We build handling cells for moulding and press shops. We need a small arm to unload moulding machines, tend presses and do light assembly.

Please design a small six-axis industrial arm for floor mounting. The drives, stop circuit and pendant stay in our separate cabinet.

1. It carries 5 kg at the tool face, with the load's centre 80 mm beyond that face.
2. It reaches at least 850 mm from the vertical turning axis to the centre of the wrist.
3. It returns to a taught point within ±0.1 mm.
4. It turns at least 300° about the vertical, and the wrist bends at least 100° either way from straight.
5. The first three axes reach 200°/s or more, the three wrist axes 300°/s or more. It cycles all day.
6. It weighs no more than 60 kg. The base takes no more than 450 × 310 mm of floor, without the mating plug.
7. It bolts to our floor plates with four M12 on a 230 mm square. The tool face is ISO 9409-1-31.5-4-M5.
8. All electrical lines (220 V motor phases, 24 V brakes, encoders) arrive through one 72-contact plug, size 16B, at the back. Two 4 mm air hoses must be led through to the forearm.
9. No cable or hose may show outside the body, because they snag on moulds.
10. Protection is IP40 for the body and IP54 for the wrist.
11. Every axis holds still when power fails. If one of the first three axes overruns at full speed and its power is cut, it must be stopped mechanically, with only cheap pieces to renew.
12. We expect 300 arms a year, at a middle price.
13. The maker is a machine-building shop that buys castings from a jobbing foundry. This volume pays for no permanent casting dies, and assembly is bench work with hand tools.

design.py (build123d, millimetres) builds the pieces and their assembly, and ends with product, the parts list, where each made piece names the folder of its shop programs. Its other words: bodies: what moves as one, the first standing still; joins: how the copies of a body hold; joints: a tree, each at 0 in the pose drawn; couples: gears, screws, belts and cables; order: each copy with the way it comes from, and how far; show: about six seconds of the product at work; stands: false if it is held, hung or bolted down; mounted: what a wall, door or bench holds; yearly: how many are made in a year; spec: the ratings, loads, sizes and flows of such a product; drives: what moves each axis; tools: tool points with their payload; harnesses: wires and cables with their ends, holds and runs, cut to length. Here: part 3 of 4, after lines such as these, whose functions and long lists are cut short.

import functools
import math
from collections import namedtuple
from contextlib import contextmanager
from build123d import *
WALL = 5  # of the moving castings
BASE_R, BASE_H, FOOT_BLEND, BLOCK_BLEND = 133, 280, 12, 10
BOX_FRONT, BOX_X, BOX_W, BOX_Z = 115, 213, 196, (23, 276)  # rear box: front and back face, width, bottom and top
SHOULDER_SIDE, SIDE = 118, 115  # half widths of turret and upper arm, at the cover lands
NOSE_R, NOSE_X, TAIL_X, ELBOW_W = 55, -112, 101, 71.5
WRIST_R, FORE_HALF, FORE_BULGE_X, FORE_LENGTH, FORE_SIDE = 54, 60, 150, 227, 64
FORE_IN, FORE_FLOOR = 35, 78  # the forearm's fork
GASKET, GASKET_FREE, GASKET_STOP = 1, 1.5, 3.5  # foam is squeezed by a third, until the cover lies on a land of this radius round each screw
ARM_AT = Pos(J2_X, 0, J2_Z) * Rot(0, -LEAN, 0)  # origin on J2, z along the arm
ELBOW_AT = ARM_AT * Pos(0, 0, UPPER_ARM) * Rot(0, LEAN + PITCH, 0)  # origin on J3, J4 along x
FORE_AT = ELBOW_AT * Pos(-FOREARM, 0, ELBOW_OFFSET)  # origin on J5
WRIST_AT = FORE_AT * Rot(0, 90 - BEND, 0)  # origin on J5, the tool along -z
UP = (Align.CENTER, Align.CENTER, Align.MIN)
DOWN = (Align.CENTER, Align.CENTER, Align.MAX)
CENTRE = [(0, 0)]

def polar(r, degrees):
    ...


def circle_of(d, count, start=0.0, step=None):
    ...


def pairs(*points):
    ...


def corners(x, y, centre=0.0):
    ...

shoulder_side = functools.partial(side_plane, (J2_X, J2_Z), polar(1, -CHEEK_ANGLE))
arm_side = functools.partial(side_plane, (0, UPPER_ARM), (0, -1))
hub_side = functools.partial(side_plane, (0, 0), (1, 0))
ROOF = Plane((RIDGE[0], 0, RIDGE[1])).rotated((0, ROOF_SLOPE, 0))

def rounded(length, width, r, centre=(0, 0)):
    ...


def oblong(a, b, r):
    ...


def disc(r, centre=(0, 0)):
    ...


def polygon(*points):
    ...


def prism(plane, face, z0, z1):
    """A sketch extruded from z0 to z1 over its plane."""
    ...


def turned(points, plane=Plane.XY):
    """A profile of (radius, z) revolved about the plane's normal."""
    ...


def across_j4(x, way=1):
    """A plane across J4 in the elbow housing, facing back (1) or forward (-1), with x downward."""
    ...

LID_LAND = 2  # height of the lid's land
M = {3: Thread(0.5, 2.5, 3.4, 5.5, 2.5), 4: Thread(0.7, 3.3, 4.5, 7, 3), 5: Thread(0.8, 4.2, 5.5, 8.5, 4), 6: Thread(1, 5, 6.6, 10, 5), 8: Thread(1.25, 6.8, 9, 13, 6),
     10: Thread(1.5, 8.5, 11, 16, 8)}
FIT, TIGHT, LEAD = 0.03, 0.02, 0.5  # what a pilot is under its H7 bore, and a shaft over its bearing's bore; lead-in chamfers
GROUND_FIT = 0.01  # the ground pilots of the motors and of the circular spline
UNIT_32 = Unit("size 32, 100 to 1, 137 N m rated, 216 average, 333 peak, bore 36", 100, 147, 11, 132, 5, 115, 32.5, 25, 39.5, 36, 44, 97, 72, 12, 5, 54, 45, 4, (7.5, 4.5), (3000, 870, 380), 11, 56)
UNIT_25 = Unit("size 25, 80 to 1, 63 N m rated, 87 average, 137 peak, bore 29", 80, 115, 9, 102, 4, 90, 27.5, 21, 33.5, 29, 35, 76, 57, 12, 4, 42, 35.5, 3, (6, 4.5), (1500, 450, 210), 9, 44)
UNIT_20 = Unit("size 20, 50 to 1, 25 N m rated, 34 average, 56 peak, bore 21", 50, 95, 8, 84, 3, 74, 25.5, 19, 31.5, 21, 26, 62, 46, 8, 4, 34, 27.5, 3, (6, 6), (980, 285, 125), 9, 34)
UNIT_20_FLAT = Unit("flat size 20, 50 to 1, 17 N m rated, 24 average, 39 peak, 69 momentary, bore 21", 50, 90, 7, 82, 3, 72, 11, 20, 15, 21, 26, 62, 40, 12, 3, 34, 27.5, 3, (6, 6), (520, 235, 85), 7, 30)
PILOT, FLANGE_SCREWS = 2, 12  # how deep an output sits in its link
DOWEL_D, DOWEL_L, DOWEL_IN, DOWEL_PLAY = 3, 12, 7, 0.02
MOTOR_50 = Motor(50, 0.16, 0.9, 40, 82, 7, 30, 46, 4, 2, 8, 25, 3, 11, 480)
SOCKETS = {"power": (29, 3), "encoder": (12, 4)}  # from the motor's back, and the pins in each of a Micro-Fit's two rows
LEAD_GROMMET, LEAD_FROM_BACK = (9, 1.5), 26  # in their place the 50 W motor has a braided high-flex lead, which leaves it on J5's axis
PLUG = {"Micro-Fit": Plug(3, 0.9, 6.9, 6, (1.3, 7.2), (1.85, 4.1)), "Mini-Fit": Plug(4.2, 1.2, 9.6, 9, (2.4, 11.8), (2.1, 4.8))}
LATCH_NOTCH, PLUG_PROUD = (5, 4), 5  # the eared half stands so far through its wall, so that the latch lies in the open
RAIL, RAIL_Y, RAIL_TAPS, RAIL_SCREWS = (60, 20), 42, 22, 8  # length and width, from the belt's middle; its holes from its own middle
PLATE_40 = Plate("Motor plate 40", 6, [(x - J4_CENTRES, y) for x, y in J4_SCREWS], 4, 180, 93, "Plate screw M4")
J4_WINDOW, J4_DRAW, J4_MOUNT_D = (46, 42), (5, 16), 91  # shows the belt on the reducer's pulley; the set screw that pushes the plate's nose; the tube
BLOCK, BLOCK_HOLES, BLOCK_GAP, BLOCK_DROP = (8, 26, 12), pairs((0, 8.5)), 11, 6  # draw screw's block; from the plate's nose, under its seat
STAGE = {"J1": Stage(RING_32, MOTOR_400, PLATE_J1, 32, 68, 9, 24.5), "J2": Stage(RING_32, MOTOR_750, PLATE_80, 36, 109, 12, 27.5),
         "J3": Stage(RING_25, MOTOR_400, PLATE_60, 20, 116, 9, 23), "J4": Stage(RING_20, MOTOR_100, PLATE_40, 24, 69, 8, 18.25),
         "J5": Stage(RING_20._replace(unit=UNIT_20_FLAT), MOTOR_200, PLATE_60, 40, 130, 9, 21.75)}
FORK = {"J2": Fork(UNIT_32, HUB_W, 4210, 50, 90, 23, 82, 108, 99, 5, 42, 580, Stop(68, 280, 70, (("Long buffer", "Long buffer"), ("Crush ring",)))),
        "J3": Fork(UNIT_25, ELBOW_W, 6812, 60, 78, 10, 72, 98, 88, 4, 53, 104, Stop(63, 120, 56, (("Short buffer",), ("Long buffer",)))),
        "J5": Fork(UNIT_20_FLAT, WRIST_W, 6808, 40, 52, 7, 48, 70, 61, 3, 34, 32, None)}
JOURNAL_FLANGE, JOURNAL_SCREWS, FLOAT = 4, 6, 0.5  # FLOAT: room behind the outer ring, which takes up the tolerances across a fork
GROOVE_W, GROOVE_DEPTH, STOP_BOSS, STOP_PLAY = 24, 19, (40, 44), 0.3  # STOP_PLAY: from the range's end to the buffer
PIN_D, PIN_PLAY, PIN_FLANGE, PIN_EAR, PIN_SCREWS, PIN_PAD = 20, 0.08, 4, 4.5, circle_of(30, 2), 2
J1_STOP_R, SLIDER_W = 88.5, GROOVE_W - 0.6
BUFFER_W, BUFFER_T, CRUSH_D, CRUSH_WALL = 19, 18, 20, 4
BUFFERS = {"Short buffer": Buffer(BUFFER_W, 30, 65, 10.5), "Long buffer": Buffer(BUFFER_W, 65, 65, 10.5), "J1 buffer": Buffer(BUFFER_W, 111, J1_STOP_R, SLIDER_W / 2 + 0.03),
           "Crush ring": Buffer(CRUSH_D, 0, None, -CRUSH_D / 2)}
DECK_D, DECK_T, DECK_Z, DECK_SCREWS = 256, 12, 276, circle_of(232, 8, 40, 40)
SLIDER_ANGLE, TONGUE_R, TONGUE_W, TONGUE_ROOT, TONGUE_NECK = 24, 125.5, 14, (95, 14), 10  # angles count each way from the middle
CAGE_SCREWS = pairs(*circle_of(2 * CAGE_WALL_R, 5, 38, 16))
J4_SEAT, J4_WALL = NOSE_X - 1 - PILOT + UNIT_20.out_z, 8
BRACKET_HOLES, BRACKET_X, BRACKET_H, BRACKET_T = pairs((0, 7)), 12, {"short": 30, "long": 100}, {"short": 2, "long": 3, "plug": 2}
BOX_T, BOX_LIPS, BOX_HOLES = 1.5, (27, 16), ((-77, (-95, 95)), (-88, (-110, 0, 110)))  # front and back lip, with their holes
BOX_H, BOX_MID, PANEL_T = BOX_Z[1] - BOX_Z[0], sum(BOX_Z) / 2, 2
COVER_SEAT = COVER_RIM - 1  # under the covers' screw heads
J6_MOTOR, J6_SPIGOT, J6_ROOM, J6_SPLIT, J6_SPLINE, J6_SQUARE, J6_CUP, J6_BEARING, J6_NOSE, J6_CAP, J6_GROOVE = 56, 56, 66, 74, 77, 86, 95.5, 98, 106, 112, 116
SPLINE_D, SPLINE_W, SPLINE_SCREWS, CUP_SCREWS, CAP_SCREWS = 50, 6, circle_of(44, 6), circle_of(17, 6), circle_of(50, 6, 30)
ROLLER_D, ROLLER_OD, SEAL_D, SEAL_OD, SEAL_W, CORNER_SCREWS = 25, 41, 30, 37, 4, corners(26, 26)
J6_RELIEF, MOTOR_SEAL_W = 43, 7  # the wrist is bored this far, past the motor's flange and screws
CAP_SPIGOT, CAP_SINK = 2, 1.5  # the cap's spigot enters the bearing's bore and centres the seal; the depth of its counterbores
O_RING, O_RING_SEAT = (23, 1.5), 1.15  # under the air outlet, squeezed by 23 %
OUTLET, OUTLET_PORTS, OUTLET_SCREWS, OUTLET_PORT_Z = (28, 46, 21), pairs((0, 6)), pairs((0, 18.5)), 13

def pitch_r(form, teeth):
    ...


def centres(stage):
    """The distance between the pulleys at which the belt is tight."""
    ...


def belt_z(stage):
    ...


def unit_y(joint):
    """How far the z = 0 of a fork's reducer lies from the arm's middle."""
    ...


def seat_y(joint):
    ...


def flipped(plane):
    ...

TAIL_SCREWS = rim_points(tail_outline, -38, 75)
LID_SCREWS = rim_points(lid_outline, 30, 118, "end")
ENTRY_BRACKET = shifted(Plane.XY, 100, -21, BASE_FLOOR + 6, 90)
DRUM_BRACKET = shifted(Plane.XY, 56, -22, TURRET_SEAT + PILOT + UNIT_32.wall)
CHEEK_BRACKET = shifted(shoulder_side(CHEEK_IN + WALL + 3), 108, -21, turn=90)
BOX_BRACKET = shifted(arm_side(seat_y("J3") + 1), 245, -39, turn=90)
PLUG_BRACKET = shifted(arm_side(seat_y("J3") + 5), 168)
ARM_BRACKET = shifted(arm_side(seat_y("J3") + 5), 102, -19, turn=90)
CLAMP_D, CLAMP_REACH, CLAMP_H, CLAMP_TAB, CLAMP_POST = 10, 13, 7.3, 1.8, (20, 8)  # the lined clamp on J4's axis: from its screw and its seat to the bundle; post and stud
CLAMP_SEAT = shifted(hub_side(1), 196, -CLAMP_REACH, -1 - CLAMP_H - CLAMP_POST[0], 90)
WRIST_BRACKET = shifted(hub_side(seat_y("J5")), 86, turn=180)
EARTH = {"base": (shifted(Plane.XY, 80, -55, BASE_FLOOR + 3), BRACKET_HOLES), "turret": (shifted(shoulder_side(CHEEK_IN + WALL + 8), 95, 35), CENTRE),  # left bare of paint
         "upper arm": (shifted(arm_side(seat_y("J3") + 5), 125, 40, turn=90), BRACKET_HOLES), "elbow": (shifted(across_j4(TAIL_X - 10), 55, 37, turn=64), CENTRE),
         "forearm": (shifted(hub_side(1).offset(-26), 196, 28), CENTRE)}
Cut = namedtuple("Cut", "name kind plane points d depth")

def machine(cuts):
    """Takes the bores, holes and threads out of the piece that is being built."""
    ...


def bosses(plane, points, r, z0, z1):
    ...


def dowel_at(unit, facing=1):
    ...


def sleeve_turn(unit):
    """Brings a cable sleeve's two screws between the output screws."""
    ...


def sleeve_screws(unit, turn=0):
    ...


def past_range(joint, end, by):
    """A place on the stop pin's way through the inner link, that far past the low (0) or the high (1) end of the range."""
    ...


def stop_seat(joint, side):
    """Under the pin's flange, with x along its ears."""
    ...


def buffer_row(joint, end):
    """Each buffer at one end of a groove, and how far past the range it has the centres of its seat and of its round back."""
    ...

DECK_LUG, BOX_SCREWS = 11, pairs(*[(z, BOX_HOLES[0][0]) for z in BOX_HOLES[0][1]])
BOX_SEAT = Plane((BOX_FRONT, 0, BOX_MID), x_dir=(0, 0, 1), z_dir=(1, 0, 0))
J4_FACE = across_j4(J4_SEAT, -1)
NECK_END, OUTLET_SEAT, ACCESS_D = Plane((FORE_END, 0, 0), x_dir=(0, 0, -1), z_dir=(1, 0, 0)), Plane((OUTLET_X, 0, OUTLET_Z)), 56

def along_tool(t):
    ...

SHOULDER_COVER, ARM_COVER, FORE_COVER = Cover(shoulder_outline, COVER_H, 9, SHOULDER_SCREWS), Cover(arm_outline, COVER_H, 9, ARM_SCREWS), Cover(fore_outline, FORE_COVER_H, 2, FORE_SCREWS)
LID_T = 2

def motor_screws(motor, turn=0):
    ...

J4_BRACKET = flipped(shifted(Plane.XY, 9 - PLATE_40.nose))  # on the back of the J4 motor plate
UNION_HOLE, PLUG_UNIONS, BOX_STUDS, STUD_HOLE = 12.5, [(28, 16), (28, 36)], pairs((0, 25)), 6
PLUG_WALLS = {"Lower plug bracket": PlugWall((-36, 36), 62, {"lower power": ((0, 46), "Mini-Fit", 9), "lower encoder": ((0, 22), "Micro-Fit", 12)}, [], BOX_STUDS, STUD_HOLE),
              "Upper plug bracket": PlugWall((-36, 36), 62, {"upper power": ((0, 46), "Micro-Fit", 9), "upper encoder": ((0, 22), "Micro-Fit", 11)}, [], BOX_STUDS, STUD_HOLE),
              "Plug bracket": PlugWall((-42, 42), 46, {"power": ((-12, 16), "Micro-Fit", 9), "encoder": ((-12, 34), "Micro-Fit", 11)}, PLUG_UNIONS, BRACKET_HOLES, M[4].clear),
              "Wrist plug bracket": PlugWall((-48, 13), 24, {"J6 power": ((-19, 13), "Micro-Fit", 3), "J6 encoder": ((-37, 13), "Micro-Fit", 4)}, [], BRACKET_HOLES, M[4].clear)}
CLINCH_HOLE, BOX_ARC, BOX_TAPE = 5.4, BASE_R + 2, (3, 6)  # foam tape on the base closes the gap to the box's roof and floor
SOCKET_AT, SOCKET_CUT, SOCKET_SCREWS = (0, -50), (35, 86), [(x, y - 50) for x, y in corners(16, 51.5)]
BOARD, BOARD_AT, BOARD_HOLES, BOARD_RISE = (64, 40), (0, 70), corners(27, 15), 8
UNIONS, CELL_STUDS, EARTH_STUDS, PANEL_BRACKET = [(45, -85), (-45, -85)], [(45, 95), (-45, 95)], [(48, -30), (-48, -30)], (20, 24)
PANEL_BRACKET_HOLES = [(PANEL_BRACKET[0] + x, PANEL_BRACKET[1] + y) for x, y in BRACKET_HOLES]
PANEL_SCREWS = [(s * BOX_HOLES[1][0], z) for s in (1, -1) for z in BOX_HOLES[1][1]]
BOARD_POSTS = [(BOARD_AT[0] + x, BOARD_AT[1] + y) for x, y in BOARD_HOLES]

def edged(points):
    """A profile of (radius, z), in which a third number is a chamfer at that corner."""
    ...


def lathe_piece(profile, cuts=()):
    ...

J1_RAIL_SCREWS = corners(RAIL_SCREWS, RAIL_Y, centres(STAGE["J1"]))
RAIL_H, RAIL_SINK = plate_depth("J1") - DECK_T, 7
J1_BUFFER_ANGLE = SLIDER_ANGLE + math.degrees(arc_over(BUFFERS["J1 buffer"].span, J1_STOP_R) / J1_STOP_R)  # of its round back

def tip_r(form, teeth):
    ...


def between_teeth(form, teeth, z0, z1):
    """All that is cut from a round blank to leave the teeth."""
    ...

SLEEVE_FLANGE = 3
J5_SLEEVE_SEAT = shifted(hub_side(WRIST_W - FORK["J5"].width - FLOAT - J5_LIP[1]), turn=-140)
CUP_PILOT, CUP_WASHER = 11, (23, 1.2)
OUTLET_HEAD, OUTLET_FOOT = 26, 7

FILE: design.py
OUTLET_FRONT = Plane((-OUTLET[0] / 2, 0, OUTLET_PORT_Z), x_dir=(0, 0, 1), z_dir=(-1, 0, 0))
OUTLET_CUTS = [Cut("screw holes", "drill", flipped(Plane.XY), OUTLET_SCREWS, M[4].clear, OUTLET_FOOT), Cut("seat of the O-ring", "pocket", flipped(Plane.XY), CENTRE, O_RING[0] + 2 * O_RING[1], O_RING_SEAT),
               Cut("inlets", "tap", flipped(Plane.XY.offset(O_RING_SEAT)), OUTLET_PORTS, 5, 6), Cut("risers", "blind", flipped(Plane.XY), OUTLET_PORTS, 3, OUTLET_PORT_Z + 2),
               Cut("outlets", "tap", OUTLET_FRONT, OUTLET_PORTS, 5, 6), Cut("passages", "blind", OUTLET_FRONT, OUTLET_PORTS, 2.5, OUTLET[0] / 2)]


def make_air_outlet():
    with BuildPart() as block:
        Box(OUTLET[0], OUTLET_HEAD, OUTLET[2], align=UP)
        chamfer(block.edges().group_by(Axis.Z)[-1], 2)
        Box(*OUTLET[:2], OUTLET_FOOT, align=UP)
        machine(OUTLET_CUTS)
    return block.part


def make_battery_board():
    with BuildPart() as board:
        with BuildSketch():
            Rectangle(*BOARD)
            with Locations(*BOARD_HOLES):
                Circle(1.6, mode=Mode.SUBTRACT)
        extrude(amount=1.6)
    return board.part


# ---------------------------------------------------------------- bought pieces, drawn simply
def thread(d, at, depth, male=False, way=(0, 0, -1), pitch=None):
    return {"male": male, "d": d, "pitch": pitch or M[d].pitch, "from": list(at), "to": [a + depth * w for a, w in zip(at, way)]}


def tube(bore, d, z0, z1, edge=0.2):
    return lathe_piece([(bore / 2, z0, edge), (d / 2, z0, edge), (d / 2, z1, edge), (bore / 2, z1, edge)])


def hexagon(flats):
    return polygon(*circle_of(flats / math.cos(math.radians(30)), 6, 30))


def reducer_housing(unit):
    r, top, inner = (unit.body - FIT) / 2, unit.out_z - PILOT - 1, 2 * unit.in_m + 2.5 - unit.in_z
    profile = [(unit.in_d / 2 + 0.3, -unit.depth), (r, -unit.depth, 0.8), (r, 0), (unit.od / 2, 0), (unit.od / 2, unit.flange), (r, unit.flange), (r, top, 0.8), (unit.out_d / 2 + 0.1, top),
               (unit.out_d / 2 + 0.1, 2), (unit.shaft / 2 + 0.1, 2), (unit.shaft / 2 + 0.1, inner), (unit.in_d / 2 + 0.3, inner)]
    return lathe_piece(profile, [Cut("flange screws", "drill", Plane.XY.offset(unit.flange), circle_of(unit.pcd, FLANGE_SCREWS), unit.m + 0.5, unit.flange)])


def reducer_output(unit):
    r = (unit.out_d - FIT) / 2
    return lathe_piece([(unit.shaft / 2 + 0.1, 2.2), (r, 2.2), (r, unit.out_z, LEAD), (unit.shaft / 2 + 0.1, unit.out_z)],
                       [Cut("threads", "drill", Plane.XY.offset(unit.out_z), circle_of(unit.out_pcd, unit.out_n), unit.out_m, unit.deep[0]),
                        Cut("dowel", "drill", Plane.XY.offset(unit.out_z), dowel_at(unit), DOWEL_D + DOWEL_PLAY, DOWEL_IN)])


def reducer_input(unit):
    r, step = (unit.in_d - FIT) / 2, 2 * unit.in_m + 2.3 - unit.in_z
    return lathe_piece([(unit.bore / 2, -unit.in_z), (r, -unit.in_z, 0.3), (r, step), (unit.shaft / 2, step), (unit.shaft / 2, unit.out_z + 1), (unit.bore / 2, unit.out_z + 1, LEAD)],
                       [Cut("threads", "drill", flipped(Plane.XY.offset(-unit.in_z)), circle_of(unit.in_pcd, 6), unit.in_m, unit.deep[1])])


def socket_mouth(motor, kind):
    return motor.frame / 2 - 1, 0, SOCKETS[kind][0] - motor.length


MOTOR_STEP = 8
LEAD_MOUTH = (MOTOR_50.frame / 2 - MOTOR_STEP + LEAD_GROMMET[1], 0, LEAD_FROM_BACK - MOTOR_50.length)

def motor_case(motor):
    """Flange, stator, brake and encoder cap, with the two sockets or the lead's grommet in a step of the cap."""
    size, cap, plug = motor.frame, 36, PLUG["Micro-Fit"]
    with BuildPart() as case:
        with BuildSketch():
            RectangleRounded(size, size, size / 8)
        extrude(amount=-motor.flange)
        with BuildSketch(Plane.XY.offset(-motor.flange)):
            Rectangle(size, size)
            chamfer(vertices(), size - math.sqrt(2) * (motor.pcd - M[motor.m].head - 1) / 2)
        extrude(amount=motor.flange - motor.length)
        chamfer(case.edges().group_by(Axis.Z)[0], 1.5)
        Cylinder((motor.pilot - GROUND_FIT) / 2, 2.5, align=UP)
        with Locations((size - MOTOR_STEP, 0, -motor.length)):
            Box(size, size, cap, align=UP, mode=Mode.SUBTRACT)
        if motor is MOTOR_50:
            add(prism(Plane(LEAD_MOUTH, z_dir=(1, 0, 0)), disc(LEAD_GROMMET[0] / 2), -LEAD_GROMMET[1], 0))
        else:
            for kind, (_, pins) in SOCKETS.items():
                width = pins * plug.pitch + plug.over
                with Locations(Plane(socket_mouth(motor, kind), x_dir=(0, 1, 0), z_dir=(1, 0, 0))):
                    Box(width + 2.4, plug.height + 2.4, 7, align=DOWN)
                    Box(width + 0.4, plug.height + 0.4, plug.depth + 0.2, align=DOWN, mode=Mode.SUBTRACT)
        add(turned([(0, 3), (motor.shaft / 2 + 0.05, 3), (motor.shaft / 2 + 0.05, -10), (size / 4 + 0.3, -10), (size / 4 + 0.3, -motor.length / 2), (0, -motor.length / 2)]), mode=Mode.SUBTRACT)
        add(bosses(Plane.XY, motor_screws(motor), M[motor.m].clear / 2, -motor.flange, 0), mode=Mode.SUBTRACT)
    return case.part


def keyway(motor, z0, z1, play=0.0):
    top = motor.shaft / 2 + 0.4 * motor.key + 5 * play
    return prism(Plane.XY, polygon(*[(x, s * (motor.key + play) / 2) for x, s in ((0, -1), (top, -1), (top, 1), (0, 1))]), z0, z1)


def motor_rotor(motor):
    """Rotor and shaft, with its key and a tapped end."""
    r, end, back = motor.shaft / 2 - 0.005, motor.shaft_length, 0.3 - motor.length / 2
    with BuildPart() as rotor:
        add(turned(edged([(0, back), (motor.frame / 4, back), (motor.frame / 4, -10.3), (r, -10.3), (r, end, LEAD), (0, end)])))
        add(keyway(motor, motor.key_from, end - 2))
        with Locations((0, 0, end)):
            Hole(1.5, 8)
    return rotor.part


def pulley_sizes(stage):
    """Radius of the hub, length over all, and the belt's middle from the hub's end."""
    form, face = stage.ring.form, stage.width + 2
    return stage.motor.shaft / 2 + 0.4 * stage.motor.key + 5.5, form.hub + 2 * form.flange + face, form.hub + form.flange + face / 2


def set_screw_seats(stage):
    """One set screw bears on the key and one on the shaft."""
    motor, z = stage.motor, stage.ring.form.hub / 2
    return [Plane((motor.shaft / 2 + 0.4 * motor.key, 0, z), z_dir=(1, 0, 0)), Plane((0, motor.shaft / 2, z), z_dir=(0, 1, 0))]


def motor_pulley(stage):
    form, (hub, length, _) = stage.ring.form, pulley_sizes(stage)
    r, bore, z0, z1 = tip_r(form, stage.teeth), stage.motor.shaft / 2, form.hub + form.flange, length - form.flange
    with BuildPart() as pulley:
        add(turned(edged([(bore, 0, LEAD), (hub, 0), (hub, form.hub), (r + 2, form.hub), (r + 2, length), (bore, length)])))
        add([between_teeth(form, stage.teeth, z0, z1), keyway(stage.motor, 0, length, 0.03), *[prism(seat, disc(2), -1, 12) for seat in set_screw_seats(stage)]], mode=Mode.SUBTRACT)
    return pulley.part


def belt(stage):
    """Round the reducer's pulley at the origin and the motor's on x."""
    form, c = stage.ring.form, centres(stage)
    r1, r2 = pitch_r(form, stage.ring.teeth), pitch_r(form, stage.teeth)
    a = math.asin((r1 - r2) / c)
    wrap, run = r1 * (math.pi / 2 + a), c * math.cos(a)
    pitch = 2 * (wrap + run + r2 * (math.pi / 2 - a)) / stage.belt

    def point(s, h):
        if s < wrap:
            return polar(r1 + h, 180 - math.degrees(s / r1))
        if s < wrap + run:
            return (r1 + h) * math.sin(a) + (s - wrap) * math.cos(a), (r1 + h) * math.cos(a) - (s - wrap) * math.sin(a)
        x, y = polar(r2 + h, 90 - math.degrees(a + (s - wrap - run) / r2))
        return c + x, y

    flanks = sorted((k * pitch + s * u, -form.land - depth) for k in range(stage.belt) for u, depth in form.tooth for s in (1, -1))
    upper = [point(s, h) for s, h in flanks if 0 < s < stage.belt * pitch / 2]
    p, q = point(wrap, form.back), point(wrap + run, form.back)
    with BuildPart() as loop:
        with BuildSketch():
            with BuildLine():
                mirror(Line(p, q), Plane.XZ)
                ThreePointArc(q, (c + r2 + form.back, 0), (q[0], -q[1]))
                ThreePointArc(p, (-r1 - form.back, 0), (p[0], -p[1]))
            make_face()
            add(polygon(*upper, *[(x, -y) for x, y in upper[::-1]]), mode=Mode.SUBTRACT)
        extrude(amount=stage.width / 2, both=True)
    return loop.part


def bearing_ring(d, od, width, outer):
    middle, land = (d + od) / 4 + (0.03 if outer else -0.03), (od - d) / 6
    r, step = (od / 2, od / 2 - land) if outer else (d / 2, d / 2 + land)
    raceway = [(middle, width / 2 - 1.5), (middle - 1.5, width / 2), (middle, width / 2 + 1.5)]
    return lathe_piece([(r, 0, 0.3), (step, 0), (step, 0.5), (middle, 0.5), *raceway, (middle, width - 0.5), (step, width - 0.5), (step, width), (r, width, 0.3)])


def make_circular_spline():
    return lathe_piece([(18.1, 0), ((SPLINE_D - GROUND_FIT) / 2, 0, 0.3), ((SPLINE_D - GROUND_FIT) / 2, SPLINE_W, 0.3), (18.1, SPLINE_W)], [Cut("screws", "drill", Plane.XY.offset(SPLINE_W), SPLINE_SCREWS, 3.5, SPLINE_W)])


CUP_BOSS, WAVE_END = 2.5, J6_SPLINE - J6_MOTOR - MOTOR_50.shaft_length


def make_flexspline():
    end = J6_SPLINE - J6_CUP
    return lathe_piece([(CUP_PILOT / 2, end), (11.5, end), (11.5, end + 1.5), (17.9, end + 1.5), (17.9, SPLINE_W), (17.4, SPLINE_W), (17.4, end + 2), (11.5, end + 2), (11.5, end + CUP_BOSS), (CUP_PILOT / 2, end + CUP_BOSS)],
                       [Cut("screws", "drill", Plane.XY.offset(end + CUP_BOSS), CUP_SCREWS, 3.5, CUP_BOSS)])


def make_wave_generator():
    bore = MOTOR_50.shaft / 2
    with BuildPart() as hub:
        add(turned([(1.7, WAVE_END - 2), (7.3, WAVE_END - 2), (7.3, 0), (17.3, 0), (17.3, SPLINE_W), (7.3, SPLINE_W), (7.3, 10), (bore, 10), (bore, WAVE_END), (1.7, WAVE_END)]))
        add(keyway(MOTOR_50, WAVE_END, 10, 0.03), mode=Mode.SUBTRACT)
    return hub.part


def cap_screw(d, length):
    with BuildPart() as screw:
        add(turned(edged([(0, -length), (d / 2, -length, 0.4), (d / 2, 0), (M[d].head / 2, 0), (M[d].head / 2, d, d / 10), (0, d)])))
        add(prism(Plane.XY, hexagon(M[d].key), 0.45 * d, d), mode=Mode.SUBTRACT)
    return screw.part


PLATE_SCREWS = {"Plate screw M5": (5, 14, 10, 1), "Long plate screw M5": (5, 20, 10, 1), "Plate screw M4": (4, 55, 9, 0.8)}  # thread, length, and the captive washer's diameter and thickness


def plate_screw(name):
    """z = 0 lies under the washer."""
    d, length, washer, thick = PLATE_SCREWS[name]
    with BuildPart() as screw:
        Cylinder(washer / 2, thick, align=UP)
        with Locations((0, 0, thick)):
            add(cap_screw(d, length))
    return screw.part


def make_button_screw():
    with BuildPart() as screw:
        add(turned([(0, -10), (2, -10), (2, 0), (3.8, 0), (3.8, 0.4), (3, 1.5), (1.6, 2.2), (0, 2.2)]))
        add(prism(Plane.XY, hexagon(2.5), 0.7, 2.2), mode=Mode.SUBTRACT)
    return screw.part


def set_screw(d, length):
    with BuildPart() as screw:
        Cylinder(d / 2, length, align=DOWN)
        add(prism(Plane.XY, hexagon(d / 2), -d / 2, 0), mode=Mode.SUBTRACT)
    return screw.part


def hex_piece(flats, z0, z1, profile, hollow=None):
    """A hexagon with a round body through it, less a round hollow."""
    with BuildPart() as piece:
        add(prism(Plane.XY, hexagon(flats), z0, z1))
        if profile:
            add(turned(profile))
        if hollow:
            add(turned(hollow), mode=Mode.SUBTRACT)
    return piece.part


def rod(d, z0, z1):
    return [(0, z0), (d / 2, z0), (d / 2, z1), (0, z1)]


def make_clamp_post():
    length, stud = CLAMP_POST
    return hex_piece(8, 0, length, rod(5, -stud, 1), rod(5, length - 10, length))


CLAMP_BAND, CLAMP_LINER_W = (12, 0.8), 14.4


def make_cable_clamp():
    """From its screw at the origin to the bundle on x."""
    width, t = CLAMP_BAND
    with BuildPart() as clamp:
        with BuildSketch(Plane.XZ):
            with Locations((-width / 2, 0)):
                Rectangle(CLAMP_REACH + width / 2, CLAMP_TAB, align=Align.MIN)
            with Locations((CLAMP_REACH, CLAMP_H)):
                Circle(CLAMP_H)
                Circle(CLAMP_H - t, mode=Mode.SUBTRACT)
        extrude(amount=width / 2, both=True)
        fillet(clamp.edges().filter_by(Axis.Z).group_by(Axis.X)[0], 0.4 * width)
        Hole(5.3 / 2)
    return clamp.part


STUD_L, STUD_FLANGE, STUD_NECK, FLANGE_NUT_H = 10, (5.5, 1), 2, 4.6


def make_weld_stud():
    d, h = STUD_FLANGE
    return lathe_piece([(0, 0), (d / 2, 0), (d / 2, h, 0.2), (1.8, h), (1.8, STUD_NECK), (2, STUD_NECK), (2, STUD_L, 0.4), (0, STUD_L)])


def make_flange_nut():
    return hex_piece(7, 0, FLANGE_NUT_H, [(0, 0), (5, 0), (5, 0.8), (3.4, 1.5), (0, 1.5)], rod(4, 0, FLANGE_NUT_H))


FITTING_H, UNION_H, NUT_H, LUG_T = 16, 14, 3.2, 1


def make_air_fitting():
    """Round, with a hexagon in its bore, so that two can stand close together."""
    with BuildPart() as fitting:
        add(turned([(0, -4), (2.5, -4), (2.5, 0), (4.8, 0), (4.8, FITTING_H - 2.5), (3.2, FITTING_H - 2.5), (3.2, FITTING_H - 1.2), (4.5, FITTING_H - 1.2), (4.5, FITTING_H), (2.05, FITTING_H), (2.05, 2), (0, 2)]))
        add(prism(Plane.XY, hexagon(2.5), -4, 2), mode=Mode.SUBTRACT)
    return fitting.part


def make_outlet_seal():
    with BuildPart() as ring:
        Torus(sum(O_RING) / 2, O_RING[1] / 2)
    return ring.part


def make_box_tape():
    half = math.degrees(math.acos((BOX_FRONT + 0.5) / BASE_R))
    with BuildPart() as tape:
        with BuildSketch(Plane.XZ.rotated((0, 0, -half))):
            with Locations((BASE_R + BOX_TAPE[0] / 2, 0)):
                Rectangle(*BOX_TAPE)
        revolve(axis=Axis.Z, revolution_arc=2 * half)
    return tape.part


def make_air_union():
    return hex_piece(14, 0, 4, [(0, -UNION_H), (6, -UNION_H), (6, 4), (5, 4), (5, UNION_H), (0, UNION_H)], rod(4.1, -UNION_H, UNION_H))


def make_blind_grommet():
    r, wall = ACCESS_D / 2, WALL + 1
    return lathe_piece([(0, 2), (r + 2, 2, 1), (r + 2, 0), (r, 0), (r, -wall - 0.2), (r + 0.6, -wall - 0.2), (r - 1, -wall - 2.5), (r - 2.5, -wall - 2.5), (r - 2.5, 0), (0, 0)])


SOCKET_BACK = -PANEL_T - 4


def make_socket_housing():
    """Bulkhead housing, size 16B, with its two locking levers."""
    with BuildPart() as housing:
        add([prism(Plane.XY, rounded(44, 113, 4), 0, 4), prism(Plane.XY, rounded(43, 94, 5), 0, 29)])
        add([prism(Plane.XY, rounded(*SOCKET_CUT, 2), 0, 29), *bosses(Plane.XY, corners(16, 51.5), 2.25, 0, 4)], mode=Mode.SUBTRACT)
        for s in (1, -1):
            add([prism(Plane.YZ, oblong((s * 30, 14), (s * 60, 27), 5), x, x + 2) for x in (-23.5, 21.5)])
            add(prism(Plane.YZ, disc(3.5, (s * 61, 27.5)), -22, 22))
    return housing.part


def make_socket_insert():
    with BuildPart() as insert:
        add(prism(Plane.XY, rounded(*SOCKET_CUT, 2), 1, 27))
        add(prism(Plane.XY, rounded(33, 74, 2), SOCKET_BACK, 1))
        add(prism(Plane.XY, rounded(30, 70, 2), 17, 27), mode=Mode.SUBTRACT)
        with Locations((0, 0, 17)):
            with GridLocations(4.6, 5.5, 6, 12):
                Cylinder(0.8, 8, align=UP)
    return insert.part


CELL_D, CELL_L, CLIP_X, CLIP_T = 14.5, 50, 15, 1.3


def make_cell_clip():
    r = CELL_D / 2
    with BuildPart() as clip:
        with BuildSketch(Plane.XZ):
            with Locations((CLIP_X / 2 - 3, CLIP_T)):
                Rectangle(CLIP_X + 4, 2 * CLIP_T)
            with Locations((CLIP_X, r + CLIP_T)):
                Circle(r + CLIP_T)
                Circle(r, mode=Mode.SUBTRACT)
        extrude(amount=6, both=True)
        Hole(2.2)
    return clip.part


# ---------------------------------------------------------------- where each copy goes, in the order of assembly
PLACES, BODIES, JOINS, STEPS, AXES = {}, {"base": []}, [], [[]], {}
LINKS = {"J1": ("base", "turret"), "J2": ("turret", "upper arm"), "J3": ("upper arm", "elbow"), "J4": ("elbow", "forearm"), "J5": ("forearm", "wrist"), "J6": ("wrist", "flange")}
UNITS = {"32": UNIT_32, "25": UNIT_25, "20": UNIT_20, "20 flat": UNIT_20_FLAT}
DRIVE = {joint: {} for joint in LINKS}
OVER = Rot(180, 0, 0)


def spot(frame, *point):
    return [round(v, 3) for v in (frame * Pos(*point)).position]


def way(frame, *direction):
    return [round(v, 6) for v in (frame * Pos(*(direction or (0, 0, 1)))).position - frame.position]


def place(piece, body, *frames):
    done = PLACES.setdefault(piece, [])
    names = [f"{piece}-{len(done) + k + 1}" for k in range(len(frames))]
    done += frames
    BODIES.setdefault(body, []).extend(names)
    return names


def step(names, direction, travel):
    STEPS[-1].append({"put": names, "from": direction, "travel": travel} if STEPS[-1] else {"put": names})
    return names


def put(piece, body, frame, travel=60, direction=None, points=CENTRE):
    """One step: a copy at each point of the frame, which comes in along the frame's z."""
    return step(place(piece, body, *[frame * Pos(*point) for point in points]), direction or way(frame), travel)


def screws(d, length, body, frame, points=CENTRE, depth=25):
    # Socket screws are class 12.9; in aluminium they get the torque of class 8.8. Every screw, set screw and post is set with medium threadlocker, which is no piece here
    return put(f"Screw M{d}x{length}", body, frame, length + depth, points=points)


@contextmanager
def group(name, direction, travel):
    """What is built on the bench first, and fitted as one."""
    STEPS.append([])
    yield
    steps = STEPS.pop()
    STEPS[-1].append({"group": name, "steps": steps})
    step([f"@{name}"], direction, travel)


def longest(grip, deep):
    """The longest screw that stays 0.5 off the floor of a thread so deep."""
    return 2 * int((grip + deep - 0.5) / 2)


def size_of(unit):
    return next(size for size, other in UNITS.items() if other is unit)


def pulley_name(stage):
    return f"Motor pulley {stage.ring.form.pitch}M {stage.teeth}T"


def fit_reducer(joint, frame, output, from_input_side, turn=15):
    """frame: the unit's own, with x toward the motor; output: the same, turned as the link that it carries."""
    (link, moved), unit = LINKS[joint], STAGE[joint].ring.unit
    name = f"Reducer {size_of(unit)}"
    parts = place(f"{name} housing", link, frame * Rot(0, 0, turn)) + place(f"{name} output", moved, output) + place(f"{name} input", f"{joint} input", frame)
    with group(f"{joint} reducer", way(frame * OVER if from_input_side else frame), 90):
        DRIVE[joint]["reducer"], AXES[f"{joint} input"] = step(parts, None, 0), frame
        JOINS.append([*put("Dowel", moved, output * Pos(0, 0, unit.out_z - DOWEL_IN), 20, points=dowel_at(unit)), parts[1], "glue"])
    screws(unit.m, {5: 20, 4: 16, 3: 14}[unit.m], link, frame * (OVER if from_input_side else Pos(0, 0, unit.flange)), circle_of(unit.pcd, FLANGE_SCREWS, turn))


def fit_ring(joint, frame):
    ring = STAGE[joint].ring
    end = frame * Pos(0, 0, -ring.unit.in_z) * OVER
    DRIVE[joint]["ring"] = put(f"Reducer pulley {size_of(ring.unit).split()[0]}", f"{joint} input", end, 190 if joint == "J4" else 40)
    screws(ring.unit.in_m, longest(ring.collar + ring.face, ring.unit.deep[1]), f"{joint} input", end * Pos(0, 0, ring.collar + ring.face), circle_of(ring.unit.in_pcd, 6))


def fit_servo(joint, motor, frame, length):
    link, name = LINKS[joint][0], f"Motor {motor.watts} W"
    DRIVE[joint]["motor"], AXES[f"{joint} rotor"] = step(place(f"{name} case", link, frame) + place(f"{name} rotor", f"{joint} rotor", frame), way(frame * OVER), 45), frame
    screws(motor.m, length, link, frame * Pos(0, 0, -motor.flange) * Rot(0, 0, 90) * OVER, motor_screws(motor))


def fit_motor(joint, frame, folded, sockets, travel=170):
    """Motor, plate and pulley as one; sockets turns the motor. A folded motor lies beside the reducer's output, and its belt goes on last, in the open.
    The others lie behind the input and bring the belt with them, which slides onto the reducer's unflanged pulley."""
    link, stage = LINKS[joint][0], STAGE[joint]
    motor, plate = stage.motor, stage.plate
    at = frame * Pos(centres(stage), 0, belt_z(stage)) * (OVER if folded else Location()) * Pos(0, 0, -stage.reach)
    shaft = at * Rot(0, 0, plate.turn + sockets)
    hub = shaft * Pos(0, 0, stage.reach - pulley_sizes(stage)[2])
    DRIVE[joint]["belt"] = place(f"{joint} belt", link, frame * Pos(0, 0, belt_z(stage)))
    with group(f"{joint} motor", way(at if folded else at * OVER), travel):
        put(plate.name, link, at)
        fit_servo(joint, motor, shaft, 2 * math.ceil((motor.flange + plate.thick) / 2))
        DRIVE[joint]["pulley"] = put(pulley_name(stage), f"{joint} rotor", hub, 40)
        for seat in set_screw_seats(stage):
            put("Set screw", f"{joint} rotor", hub * seat.offset(5).location, 20)
        if plate is PLATE_40:
            fit_bracket("elbow", "short", link, at * J4_BRACKET.location)
        if not folded:
            STEPS[-1].append({"put": DRIVE[joint]["belt"], "path": [way(at, centres(stage), 0, 0), way(at, 0, 0, 30)]})
    put(plate.screw, link, at * (Pos(0, 0, plate.thick) if folded else OVER), PLATE_SCREWS[plate.screw][1] + 23, points=plate.slots)
    if plate is PLATE_40:
        put("J4 draw screw", link, at * Pos(-plate.nose - J4_DRAW[1], 0, plate.thick / 2) * Rot(0, -90, 0), 30)
    if folded:
        step(DRIVE[joint]["belt"], way(at), 30)
        block = at * Pos(-plate.nose - BLOCK_GAP, 0, -BLOCK_DROP)
        with group(f"{joint} tensioner", way(at), 50):
            put("Draw block", link, block)
            tip = at * Pos(-plate.nose, 0, 2) * Rot(0, -90, 0)
            with group(f"{joint} draw screw", way(tip), 30):
                put("Draw screw", link, tip * Pos(0, 0, 20))
                put("Nut M4", link, tip * Pos(0, 0, BLOCK_GAP + BLOCK[0] / 2), 25, way(tip * OVER))  # locks it
        screws(4, 20, link, block * Pos(0, 0, BLOCK[2]), BLOCK_HOLES)


BRACKETS, PLUG_SEATS = {}, {}


def fit_bracket(name, kind, body, frame, length=8, hung=False):
    """hung: the foot lies on its seat by the inner face, and the tongue reaches down through a window."""
    at = frame * Pos(0, 0, BRACKET_T[kind]) * OVER if hung else frame
    BRACKETS[name] = put(f"{kind.capitalize()} cable bracket", body, at, 110, way(frame))[0], at
    screws(4, length, body, frame * Pos(0, 0, BRACKET_T[kind]), BRACKET_HOLES)


def fit_plug_bracket(name, body, frame, travel=60):
    """Gives the frame of the wall's outer face, from which the eared halves of the plugs snap in."""
    (copy,), wall = put(name, body, frame, travel), frame * Plane.YZ.offset(BRACKET_X).location
    for plug, (point, series, pins) in PLUG_WALLS[name].plugs.items():
        PLUG_SEATS[plug] = copy, f"{series} 2x{pins}", wall * Pos(*point, -BRACKET_T["plug"] - PLUG_PROUD)
    return wall


def weld_studs(sheet, frame, points=CENTRE):
    studs = put("Weld stud", "base", frame, 20, points=points)
    JOINS.extend([stud, sheet, "weld"] for stud in studs)
    return studs


def fit_buffer(name, body, floor, seat, back, over):
    """Lays it between the centres of its seat and its back; over: upside down, to curve the other way."""
    seat, back = (Vector(*point, over * BUFFER_T) for point in (seat, back))
    return put(name, body, floor * Plane(back, x_dir=seat - back if BUFFERS[name].span else (1, 0, 0), z_dir=(0, 0, -1 if over else 1)).location, 30, way(floor))


def fit_earth(link, frame):
    seat, holes = EARTH[link]
    screws(4, 8, link, frame * seat.offset(LUG_T).location, holes, 100)  # taken out again for the earth lead's ring


def fit_hub(joint, piece, frame):
    """The inner link of a fork, with the buffers of its stop. A dab of glue keeps each in its place until it is hit."""
    moved, fork = LINKS[joint][1], FORK[joint]
    casting, floor = put(piece, moved, frame), frame * hub_side(fork.half - GROOVE_DEPTH).location
    for end in (0, 1):
        for name, seat, back in buffer_row(joint, end)[::-1]:
            JOINS.append([*fit_buffer(name, moved, floor, past_range(joint, end, seat), past_range(joint, end, back), end), *casting, "glue"])


def fit_fork(joint, outer, side, inner, sockets):
    """With the inner link between the cheeks: reducer, output screws through the idle bore, journal, stop, pulley and motor."""
    (link, moved), fork = LINKS[joint], FORK[joint]
    unit, idle = fork.unit, outer * side(seat_y(joint)).location
    frame, output = outer * side(-unit_y(joint)).location * OVER, inner * hub_side(-unit_y(joint)).location * OVER
    fit_reducer(joint, frame, output, True)
    output_screws(unit, moved, output)
    if joint == "J5":
        JOINS.append([*put("J5 sleeve", moved, inner * J5_SLEEVE_SEAT.location, 70), "Wrist body-1", "press"])
    with group(f"{joint} idle side", way(idle), 90):  # the outer ring floats in the link
        journal, seat = put(f"{joint} journal", link, idle), inner * hub_side(fork.half - fork.width).location
        rings = step(place(f"Bearing {fork.bearing} outer", moved, seat) + place(f"Bearing {fork.bearing} inner", link, seat), way(idle * OVER), 30)
        JOINS.append([rings[1], *journal, "press"])
    screws(fork.m, 12, link, idle * Pos(0, 0, JOURNAL_FLANGE), circle_of(fork.pcd, JOURNAL_SCREWS, 30), 70)
    if fork.stop:
        put(f"{joint} stop pin", link, outer * stop_seat(joint, side).location, 90)
        screws(4, 12, link, outer * stop_seat(joint, side).offset(PIN_FLANGE).location, PIN_SCREWS)
    fit_ring(joint, frame)
    fit_motor(joint, frame, True, sockets)


def output_screws(unit, body, output):
    screws(unit.out_m, longest(unit.wall, unit.deep[0]), body, output * Pos(0, 0, unit.out_z + unit.wall), circle_of(unit.out_pcd, unit.out_n), 200)


def fit_sleeve(joint, unit, output):
    body, seat = LINKS[joint][1], output * Pos(0, 0, unit.out_z + unit.wall) * Rot(0, 0, -sleeve_turn(unit))
    put(f"{joint} sleeve", body, seat, 260)
    screws(3, 8, body, seat * Pos(0, 0, SLEEVE_FLANGE), sleeve_screws(unit), 200)


def fit_lid(name, body, frame, points):
    put(f"{name} gasket", body, frame, 30)
    put(f"{name} lid", body, frame * Pos(0, 0, GASKET), 30)
    put("Lid screw", body, frame * Pos(0, 0, GASKET + LID_T), 30, points=points)


# base and J1
HERE, J1_AT = Location(), Pos(0, 0, DECK_Z)
put("Base", "base", HERE)
fit_bracket("entry", "short", "base", ENTRY_BRACKET.location, 10)
fit_earth("base", HERE)
with group("J1 drive", [0, 0, 1], 220):
    put("Deck", "base", J1_AT)
    SLIDER, UNDER_DECK = put("J1 stop block", "base", J1_AT), J1_AT * Pos(0, 0, -DECK_T) * OVER
    for s in (1, -1):
        JOINS.append([*fit_buffer("J1 buffer", "base", J1_AT, polar(J1_STOP_R, s * SLIDER_ANGLE), polar(J1_STOP_R, s * J1_BUFFER_ANGLE), s < 0), *SLIDER, "glue"])
    put("J1 stop cage", "base", J1_AT)  # its channel is greased
    screws(5, 25, "base", UNDER_DECK, CAGE_SCREWS)
    fit_reducer("J1", J1_AT, J1_AT, False)
    fit_ring("J1", J1_AT)
    put("J1 motor rail", "base", UNDER_DECK, points=pairs((centres(STAGE["J1"]), RAIL_Y)))
    screws(6, 50, "base", UNDER_DECK * Pos(0, 0, RAIL_H - RAIL_SINK), J1_RAIL_SCREWS)
    fit_motor("J1", J1_AT, False, 90, 60)
screws(6, 16, "base", J1_AT * Pos(0, 0, -6.5), DECK_SCREWS)
put("Turret", "turret", HERE)
output_screws(UNIT_32, "turret", J1_AT)
fit_sleeve("J1", UNIT_32, J1_AT)
fit_bracket("drum", "long", "turret", DRUM_BRACKET.location, 10)
fit_bracket("cheek", "short", "turret", CHEEK_BRACKET.location)
fit_earth("turret", HERE)

# upper arm and J2
with group("upper arm", way(ARM_AT), 200):
    fit_hub("J2", "Upper arm", ARM_AT)
    fit_bracket("box", "short", "upper arm", ARM_AT * BOX_BRACKET.location, hung=True)
    fit_bracket("arm", "short", "upper arm", ARM_AT * ARM_BRACKET.location)
    fit_earth("upper arm", ARM_AT)
    PLUGS_AT = fit_plug_bracket("Plug bracket", "upper arm", ARM_AT * PLUG_BRACKET.location)
    screws(4, 8, "upper arm", ARM_AT * PLUG_BRACKET.offset(BRACKET_T["plug"]).location, BRACKET_HOLES, 60)
    ARM_UNIONS = put("Air union", "upper arm", PLUGS_AT, 30, points=PLUG_UNIONS)
    put("Union nut", "upper arm", PLUGS_AT * Pos(0, 0, -BRACKET_T["plug"] - 4), 20, way(PLUGS_AT * OVER), PLUG_UNIONS)
fit_fork("J2", HERE, shoulder_side, ARM_AT, 0)

# elbow, J3 and J4
with group("elbow", way(ARM_AT), 200):
    fit_hub("J3", "Elbow housing", ELBOW_AT)
fit_fork("J3", ARM_AT, arm_side, ELBOW_AT, 0)
J4_AT = ELBOW_AT * J4_FACE.location
fit_reducer("J4", J4_AT, J4_AT, False, 0)
fit_ring("J4", J4_AT)
MOUNT_AT = J4_AT * Pos(0, 0, -J4_WALL) * OVER  # it passes under the lid's bosses
STEPS[-1].append({"put": place("J4 motor mount", "elbow", MOUNT_AT), "path": [way(MOUNT_AT, 0, 0, 60), way(MOUNT_AT, 6, 0, 0), way(MOUNT_AT, 0, 0, 150)]})
fit_motor("J4", J4_AT, False, 0, 190)
fit_earth("elbow", ELBOW_AT)

# forearm, wrist and J5
put("Forearm", "forearm", FORE_AT, 30, way(J4_AT))
output_screws(UNIT_20, "forearm", J4_AT)
fit_sleeve("J4", UNIT_20, J4_AT)
JOINS.append([*put("Blind grommet", "forearm", FORE_AT * Pos(FORE_FLOOR, 0, 0) * Rot(0, -90, 0), 30), "Forearm-1", "snap"])
put("Clamp post", "forearm", FORE_AT * CLAMP_SEAT.location, 110)
CLAMP_AT = FORE_AT * CLAMP_SEAT.offset(CLAMP_POST[0]).location
LINER_AT = CLAMP_AT * Pos(CLAMP_REACH, 0, CLAMP_H) * Rot(90, 0, 0)
step(place("Cable clamp", "forearm", CLAMP_AT) + place("Cable clamp liner", "forearm", LINER_AT), way(CLAMP_AT), 90)
screws(5, 10, "forearm", CLAMP_AT * Pos(0, 0, CLAMP_TAB), depth=80)
WRIST_SEAT = FORE_AT * WRIST_BRACKET.location  # two brackets share its screws
BRACKETS["wrist"] = put("Short cable bracket", "forearm", WRIST_SEAT)[0], WRIST_SEAT
fit_plug_bracket("Wrist plug bracket", "forearm", WRIST_SEAT * Pos(0, 0, BRACKET_T["short"]) * Rot(0, 0, 180))
screws(4, 10, "forearm", WRIST_SEAT * Pos(0, 0, BRACKET_T["short"] + BRACKET_T["plug"]), BRACKET_HOLES)
fit_earth("forearm", FORE_AT)
OUTLET_AT = FORE_AT * OUTLET_SEAT.location
INLET_AT = OUTLET_AT * Pos(0, 0, O_RING_SEAT) * OVER
with group("air outlet", way(OUTLET_AT), 40):
    put("Air outlet", "forearm", OUTLET_AT)
    INLETS = put("Air fitting", "forearm", INLET_AT, 20, points=OUTLET_PORTS)
    put("Outlet seal", "forearm", INLET_AT * Pos(0, 0, O_RING_SEAT / 2), 25)
    put("Air fitting", "forearm", OUTLET_AT * OUTLET_FRONT.location, 20, points=OUTLET_PORTS)
screws(4, 14, "forearm", OUTLET_AT * Pos(0, 0, OUTLET_FOOT), OUTLET_SCREWS)
put("Wrist body", "wrist", WRIST_AT, 130, way(J4_AT))
fit_fork("J5", FORE_AT, hub_side, WRIST_AT, 0)

# J6: the seats of motor, adapter and housing are masked from paint and anodising, so that the motor's earth bonds the wrist.
# The room between the two seals is packed with grease, and the faces of adapter, housing and cap get a film of flange sealant
ALONG, SPLINE_AT = way(WRIST_AT * OVER), WRIST_AT * Pos(0, 0, -J6_SPLINE)

with group("J6 motor", ALONG, 110):
    put("J6 adapter", "wrist", WRIST_AT)
    fit_servo("J6", MOTOR_50, WRIST_AT * Pos(0, 0, -J6_MOTOR) * Rot(0, 0, 90) * OVER, 12)
    JOINS.append([*put("J6 motor seal", "wrist", WRIST_AT * along_tool(J6_ROOM - MOTOR_SEAL_W).location, 30), "J6 adapter-1", "press"])
    put("Wave generator", "J6 rotor", SPLINE_AT * Rot(0, 0, 90), 30, ALONG)
    screws(3, 8, "J6 rotor", SPLINE_AT * Pos(0, 0, WAVE_END - 2) * OVER)
with group("J6 head", ALONG, 40):
    put("J6 housing", "wrist", WRIST_AT)
    NOSE_AT = WRIST_AT * Pos(0, 0, -J6_NOSE)
    step(place("J6 bearing outer", "wrist", NOSE_AT) + place("J6 bearing inner", "flange", NOSE_AT), ALONG, 30)
    put("J6 cap", "wrist", WRIST_AT, 30, ALONG)
    screws(3, 10, "wrist", WRIST_AT * along_tool(J6_CAP - CAP_SINK).location, CAP_SCREWS)
    JOINS.append([*put("J6 seal", "wrist", WRIST_AT * along_tool(J6_CAP - SEAL_W - LEAD).location, 20), "J6 cap-1", "press"])
    put("Tool flange", "flange", WRIST_AT, 40, ALONG)
    put("J6 clamp ring", "flange", WRIST_AT, 40)
    put("Flexspline", "flange", SPLINE_AT, 40)
    put("J6 cup washer", "flange", WRIST_AT * Pos(0, 0, CUP_BOSS - J6_CUP), 40)
    screws(3, 12, "flange", WRIST_AT * Pos(0, 0, CUP_WASHER[1] + CUP_BOSS - J6_CUP), CUP_SCREWS)
    put("Circular spline", "wrist", SPLINE_AT, 30)
    screws(3, 12, "wrist", SPLINE_AT * Pos(0, 0, SPLINE_W), SPLINE_SCREWS)
screws(4, 30, "wrist", WRIST_AT * along_tool(J6_SQUARE).location, CORNER_SCREWS)

# rear box, connector plate, batteries
BOX_AT = Pos(0, 0, BOX_MID)
PANEL_AT = Plane((BOX_X, 0, BOX_MID), x_dir=(0, 1, 0), z_dir=(1, 0, 0)).location
OUTSIDE, INSIDE = PANEL_AT * Pos(0, 0, PANEL_T), PANEL_AT * Rot(0, 180, 0)
for z in (BOX_Z[0] + BOX_TAPE[1] / 2, BOX_Z[1] - BOX_TAPE[1] / 2):
    JOINS.append([*put("Box tape", "base", Pos(0, 0, z), 30, [1, 0, 0]), "Base-1", "glue"])
BOX_SIDES = [Plane(((BOX_FRONT + BOX_X) / 2, s * (BOX_W / 2 - BOX_T), BOX_MID), x_dir=(0, 0, -1), z_dir=(0, -s, 0)).location for s in (-1, 1)]  # inside, with x downward
BOX_EARTH, HALVES = BOX_SIDES[1] * Pos(75, 0, 0), []
with group("rear box", [1, 0, 0], 60):  # the studs of box and plate are welded on before coating, and masked
    for turn, wall in zip((HERE, OVER), BOX_SIDES):
        with group(f"box half {len(HALVES) + 1}", [0, 1, 0], 40):
            HALVES += put("Box half", "base", BOX_AT * turn)
            weld_studs(HALVES[-1], wall, BOX_STUDS)
            if turn is OVER:
                BOX_STUD, = weld_studs(HALVES[-1], BOX_EARTH)
    JOINS.append([*HALVES, "weld"])  # TIG, along two corners; the bend reliefs are welded shut too
    for half, side in zip(HALVES, (1, -1)):
        nuts = place("Clinch nut", "base", *[INSIDE * Pos(x, y, BOX_T) for x, y in PANEL_SCREWS if x * side > 0])
        STEPS[-1].append({"put": nuts, "path": [[-5, 0, 0], [0, 25 * side, 0], [30, 0, 0]]})
        JOINS.extend([nut, half, "press"] for nut in nuts)
screws(5, 10, "base", BOX_SEAT.offset(BOX_T).location, BOX_SCREWS, 120)
for name, wall in zip(("Upper plug bracket", "Lower plug bracket"), BOX_SIDES):
    fit_plug_bracket(name, "base", wall, 20)
    put("Flange nut M4", "base", wall * Pos(0, 0, BRACKET_T["plug"]), 20, points=BOX_STUDS)
put("Flange nut M4", "base", BOX_EARTH * Pos(0, 0, STUD_FLANGE[1] + LUG_T), 20)  # an earth lead's ring lies between the stud's flange and the nut
BOARD_PLACE, CELLS = INSIDE * Pos(*BOARD_AT, BOARD_RISE), []
with group("connector plate", [1, 0, 0], 60):
    PANEL = put("Connector plate", "base", PANEL_AT)
    PLATE_STUDS = weld_studs(*PANEL, INSIDE, EARTH_STUDS)
    PRESSED = put("Clinch nut", "base", INSIDE, 10, points=SOCKET_SCREWS) + put("Board standoff", "base", INSIDE * Pos(0, 0, -PANEL_T), 20, [1, 0, 0], BOARD_POSTS)
    JOINS.extend([copy, *PANEL, "press"] for copy in PRESSED)
    step(place("Socket housing", "base", OUTSIDE * Pos(*SOCKET_AT)) + place("Socket insert", "base", OUTSIDE * Pos(*SOCKET_AT)), [1, 0, 0], 30)
    screws(4, 10, "base", OUTSIDE * Pos(0, 0, 4), SOCKET_SCREWS)
    BASE_UNIONS = put("Air union", "base", OUTSIDE, 30, points=UNIONS)
    put("Union nut", "base", INSIDE, 30, points=UNIONS)
    put("Lid screw", "base", OUTSIDE, 20, points=CELL_STUDS + PANEL_BRACKET_HOLES)
    FAN_AT = INSIDE * Pos(-PANEL_BRACKET[0], PANEL_BRACKET[1])
    BRACKETS["fan"] = put("Short cable bracket", "base", FAN_AT, 20)[0], FAN_AT
    put("Nut M4", "base", FAN_AT * Pos(0, 0, BRACKET_T["short"]), 20, points=BRACKET_HOLES)
    for x, y in CELL_STUDS:
        clip = INSIDE * Pos(x, y) * Rot(0, 0, 180 * (x < 0))
        CELLS.append(INSIDE * Pos(x + math.copysign(CLIP_X, x), y + CELL_L / 2 - 8, CELL_D / 2 + CLIP_T) * Rot(90, 0, 0))
        with group(f"cell {len(CELLS)}", [-1, 0, 0], 30):
            JOINS.append([*put("Cell clip", "base", clip), *put("Cell", "base", CELLS[-1]), "clamp"])
    put("Nut M4", "base", INSIDE * Pos(0, 0, 2 * CLIP_T), 20, points=CELL_STUDS)
    put("Flange nut M4", "base", INSIDE * Pos(0, 0, STUD_FLANGE[1] + LUG_T), 20, points=EARTH_STUDS)
    put("Battery board", "base", BOARD_PLACE, 30)
    screws(3, 8, "base", BOARD_PLACE * Pos(0, 0, 1.6), BOARD_HOLES)
screws(4, 6, "base", OUTSIDE, PANEL_SCREWS)

# lids and covers
fit_lid("Turret", "turret", ROOF.offset(LID_LAND).location, LID_SCREWS)
fit_lid("Elbow", "elbow", ELBOW_AT * across_j4(TAIL_X).location, TAIL_SCREWS)
for name, body, link, side, land, cover in (("Shoulder", "turret", HERE, shoulder_side, SHOULDER_SIDE, SHOULDER_COVER), ("Arm", "upper arm", ARM_AT, arm_side, SIDE, ARM_COVER), ("Forearm", "forearm", FORE_AT, hub_side, FORE_SIDE, FORE_COVER)):
    for y in (-land, land):
        put(f"{name} gasket", body, link * side(y).location, 40)
        put(f"{name} cover", body, link * side(y).offset(GASKET).location, 40)
        screws(4, 12, body, link * side(y).offset(GASKET + COVER_SEAT).location, cover.screws)

# ---------------------------------------------------------------- wiring
# All rails come from the cabinet, which also holds the mains fuses, the drives and the two-channel stop circuit, through the 72-pin socket; each axis has 11 pins.
#   U, V, W, PE   220 V three-phase from that axis' drive: 2.8, 4.2, 2.8, 1.1, 1.5 and 0.9 A, to the motor's power socket
#   brake         24 V 0.3 A from the drive's brake output, to the same socket; the stop circuit drops it together with the phases
#   encoder       5 V 0.15 A on a twisted pair of AWG22, which loses 0.08 V on the way to J6; RS-485 on a screened pair, whose drain has a pin in every plug.
#                 The encoder reports its temperature there, and the drive trips on that and on its I2t sum
#   battery       3.6 V from two cells, through a fuse and a diode each and one resistor an axis, to the encoder socket
#   bond          1 mm2 from the base to a screw in each link, looped through one ring for two wires, and AWG20 from the forearm to J6's motor: 0.07 ohm in all;
#                 1.5 mm2 to the base, to a welded stud of the connector plate, and from its second stud to one in the rear box
#   air           two 4 mm hoses, 0.5 to 0.7 MPa, from the unions on the connector plate to the outlet on the forearm
# The harness parts on brackets in the rear box and under the upper arm's idle cover, so that the belts of J1 and J4 come off over a free end.
# The J6 motor's own lead goes ahead of it through the wrist and the J5 sleeve, and is plugged in the open under the forearm's idle cover.
# No jacketed cable crosses a joint. Counted on the stretch along the axis alone, J1 twists 570 and J4 770 degrees a metre:
# the thin data pairs bear 910 and the loose fine wires 2000 and more.
def tie(name, d, height, lengthwise=False, inside=False):
    """A cable tie round a bundle of that diameter and a bracket's tongue; inside: the bundle lies over the foot."""
    copy, frame = BRACKETS[name]
    x = BRACKET_X - BRACKET_T["short"] - d / 2 - 1.2 if inside else BRACKET_X + d / 2 + 1.2
    return {"tie": copy, "at": spot(frame, x, 0, height), "along": way(frame, *(lengthwise or (0, 1, 0)))}


MOTORS = {joint: stage.motor for joint, stage in STAGE.items()} | {"J6": MOTOR_50}
PHASE_AWG = {"J1": 20, "J2": 18, "J3": 20, "J4": 24, "J5": 24, "J6": 24}
BOX_PLUGS = [f"{half} {kind}" for half in ("lower", "upper") for kind in SOCKETS]
BOND, EARTH_LEAD = "1 mm2 flex PTFE green-yellow", "1.5 mm2 green-yellow"
HOSE = {"kind": "PU hose 4x2.5", "d": 4}
DATA_PAIR, PANEL_PAIR = {"kind": "2x0.08 screened twisted pair PTFE robot cable", "d": 2.2}, {"kind": "2x0.14 screened twisted pair PTFE cable", "d": 2.6}


def cores(joint, kind):
    """For each pin of the motor's plug: net, wire gauge (none in the data pair), colour and amps."""
    amps, awg = MOTORS[joint].amps, PHASE_AWG[joint]
    rows = {"power": [("U", awg, "brown", amps), ("V", awg, "black", amps), ("W", awg, "grey", amps), ("PE", awg, "green-yellow", 0), ("BRK24V", 24, "orange", 0.3), ("BRK0V", 24, "violet", 0.3)],
            "encoder": [("5V", 22, "red", 0.15), ("0V", 22, "blue", 0.15), ("SD+", None, "green", 0.02), ("SD-", None, "yellow", 0.02), ("SHIELD", None, "drain", 0),
                        ("BAT", 26, "pink", 0.001), ("GND", 26, "white", 0.001)]}[kind]
    return [({"BAT": f"BAT{joint[1]}", "GND": "GND"}.get(net, f"{joint}_{net}"), *rest) for net, *rest in rows]


def terminal(end, joint, kind, pin):
    """Where a pin of the motor's plug lies in an end that others share; the battery's two start at the board."""
    n, among_both = int(joint[1]) - 1, pin + 6 * (kind == "encoder")
    if end == "socket":
        return ("board", 2 * n + pin - 5) if among_both > 11 else (end, 11 * n + among_both)
    return end, among_both if end == "motor" else pin if end.startswith(joint) else n % 3 * len(cores(joint, kind)) + pin


def lay(loom, joint, kind, *ends):
    """One axis' power or encoder wires between two ends of a harness; J6's earth is the arm's bond."""
    pair = []
    for pin, (net, awg, colour, amps) in enumerate(cores(joint, kind), 1):
        (a, i), (b, k) = (terminal(end, joint, kind, pin) for end in ends)
        if not awg:
            pair.append([net, str(i), str(k), colour, amps])
        elif net != "J6_PE":
            loom["wires"].append([net, f"{a}.{i}", f"{b}.{k}", f"AWG{awg} flex PTFE 600 V {colour}", amps])
    if pair:
        loom["cables"].append((PANEL_PAIR if "socket" in ends else DATA_PAIR) | {"from": ends[0], "to": ends[1], "cores": pair})


def motor_end(joint, kind=None):
    frame = AXES[f"{joint} rotor"]
    by, mouth = (f"Micro-Fit 2x{SOCKETS[kind][1]}", socket_mouth(MOTORS[joint], kind)) if kind else ("lead", LEAD_MOUTH)
    return {"on": DRIVE[joint]["motor"][0], "by": by, "at": spot(frame, *mouth), "out": way(frame, 1, 0, 0), "row": way(frame, 0, 1, 0)}


def plug_pair(name, fixed, free):
    """The eared half, in its bracket, belongs to the fixed harness."""
    copy, by, frame = PLUG_SEATS[name]
    for loom, other, out in ((fixed, free, frame), (free, fixed, frame * OVER)):
        loom["ends"][name] = {"on": copy, "by": by, "at": spot(frame), "out": way(out), "row": way(frame, 1, 0, 0), "mates": f"{other['name']}.{name}"}


def stud_end(stud, frame, out):
    return {"on": stud, "by": "ring M4", "at": spot(frame, 0, 0, STUD_FLANGE[1]), "out": out, "row": way(frame)}


def ring_end(link, piece, frame, out, hole=0):
    seat, holes = EARTH[link]
    return {"on": f"{piece}-1", "by": "ring M4", "at": spot(frame * seat.location, *holes[hole]), "out": way(frame * seat.location, *out, 0), "row": way(frame * seat.location)}


def hose_end(copy, frame, point, z):
    return {"on": copy, "by": "fitting", "at": spot(frame, *point, z), "out": way(frame, 0, 0, math.copysign(1, z))}


def harness(name, after):
    return {"name": name, "after": after, "ends": {}, "holds": {}, "runs": [], "wires": [], "cables": []}


PANEL_LOOM, BOX_BOND, TRUNK, FORE_LOOM, J6_LEAD = HARNESSES = [harness(name, "Lower plug bracket-1") for name in ("Panel", "Box bond", "Trunk", "Forearm", "J6 lead")]
PANEL_LOOM["ends"] = {"socket": {"on": "Socket housing-1", "drawn": "Socket insert-1", "by": "heavy-duty 72", "amps": 10, "at": spot(OUTSIDE, *SOCKET_AT, SOCKET_BACK), "out": [-1, 0, 0]},
                      "board": {"board": "Battery board-1", "ref": "J3"}, "base earth": ring_end("base", "Base", HERE, (1, 0)),
                      "earth": stud_end(PLATE_STUDS[0], INSIDE * Pos(*EARTH_STUDS[0]), [0, 0, -1])}
BOX_BOND["ends"] = {"plate": stud_end(PLATE_STUDS[1], INSIDE * Pos(*EARTH_STUDS[1]), [0, 0, -1]), "box": stud_end(BOX_STUD, BOX_EARTH, [0, 0, -1])}
TRUNK["ends"] = {"base earth": ring_end("base", "Base", HERE, (1, 0), 1), "turret earth": ring_end("turret", "Turret", HERE, (-1, 0)), "arm earth": ring_end("upper arm", "Upper arm", ARM_AT, (-0.5, -0.85), 1)}
FORE_LOOM["ends"] = {"arm earth": ring_end("upper arm", "Upper arm", ARM_AT, (-1, 0)), "elbow earth": ring_end("elbow", "Elbow housing", ELBOW_AT, (-0.6, 0.8)),
                     "fore earth": ring_end("forearm", "Forearm", FORE_AT, (-1, 0))}
PANEL_LOOM["wires"] = [["PE", "socket.71", "base earth.1", EARTH_LEAD], ["PE", "socket.72", "earth.1", EARTH_LEAD]]
BOX_BOND["wires"] = [["PE", "plate.1", "box.1", EARTH_LEAD]]
TRUNK["wires"] = [["PE", "base earth.1", "turret earth.1", BOND], ["PE", "turret earth.1", "arm earth.1", BOND]]
FORE_LOOM["wires"] = [["PE", "arm earth.1", "elbow earth.1", BOND], ["PE", "elbow earth.1", "fore earth.1", BOND], ["PE", "fore earth.1", "J6 power.4", "AWG20 flex PTFE green-yellow"]]
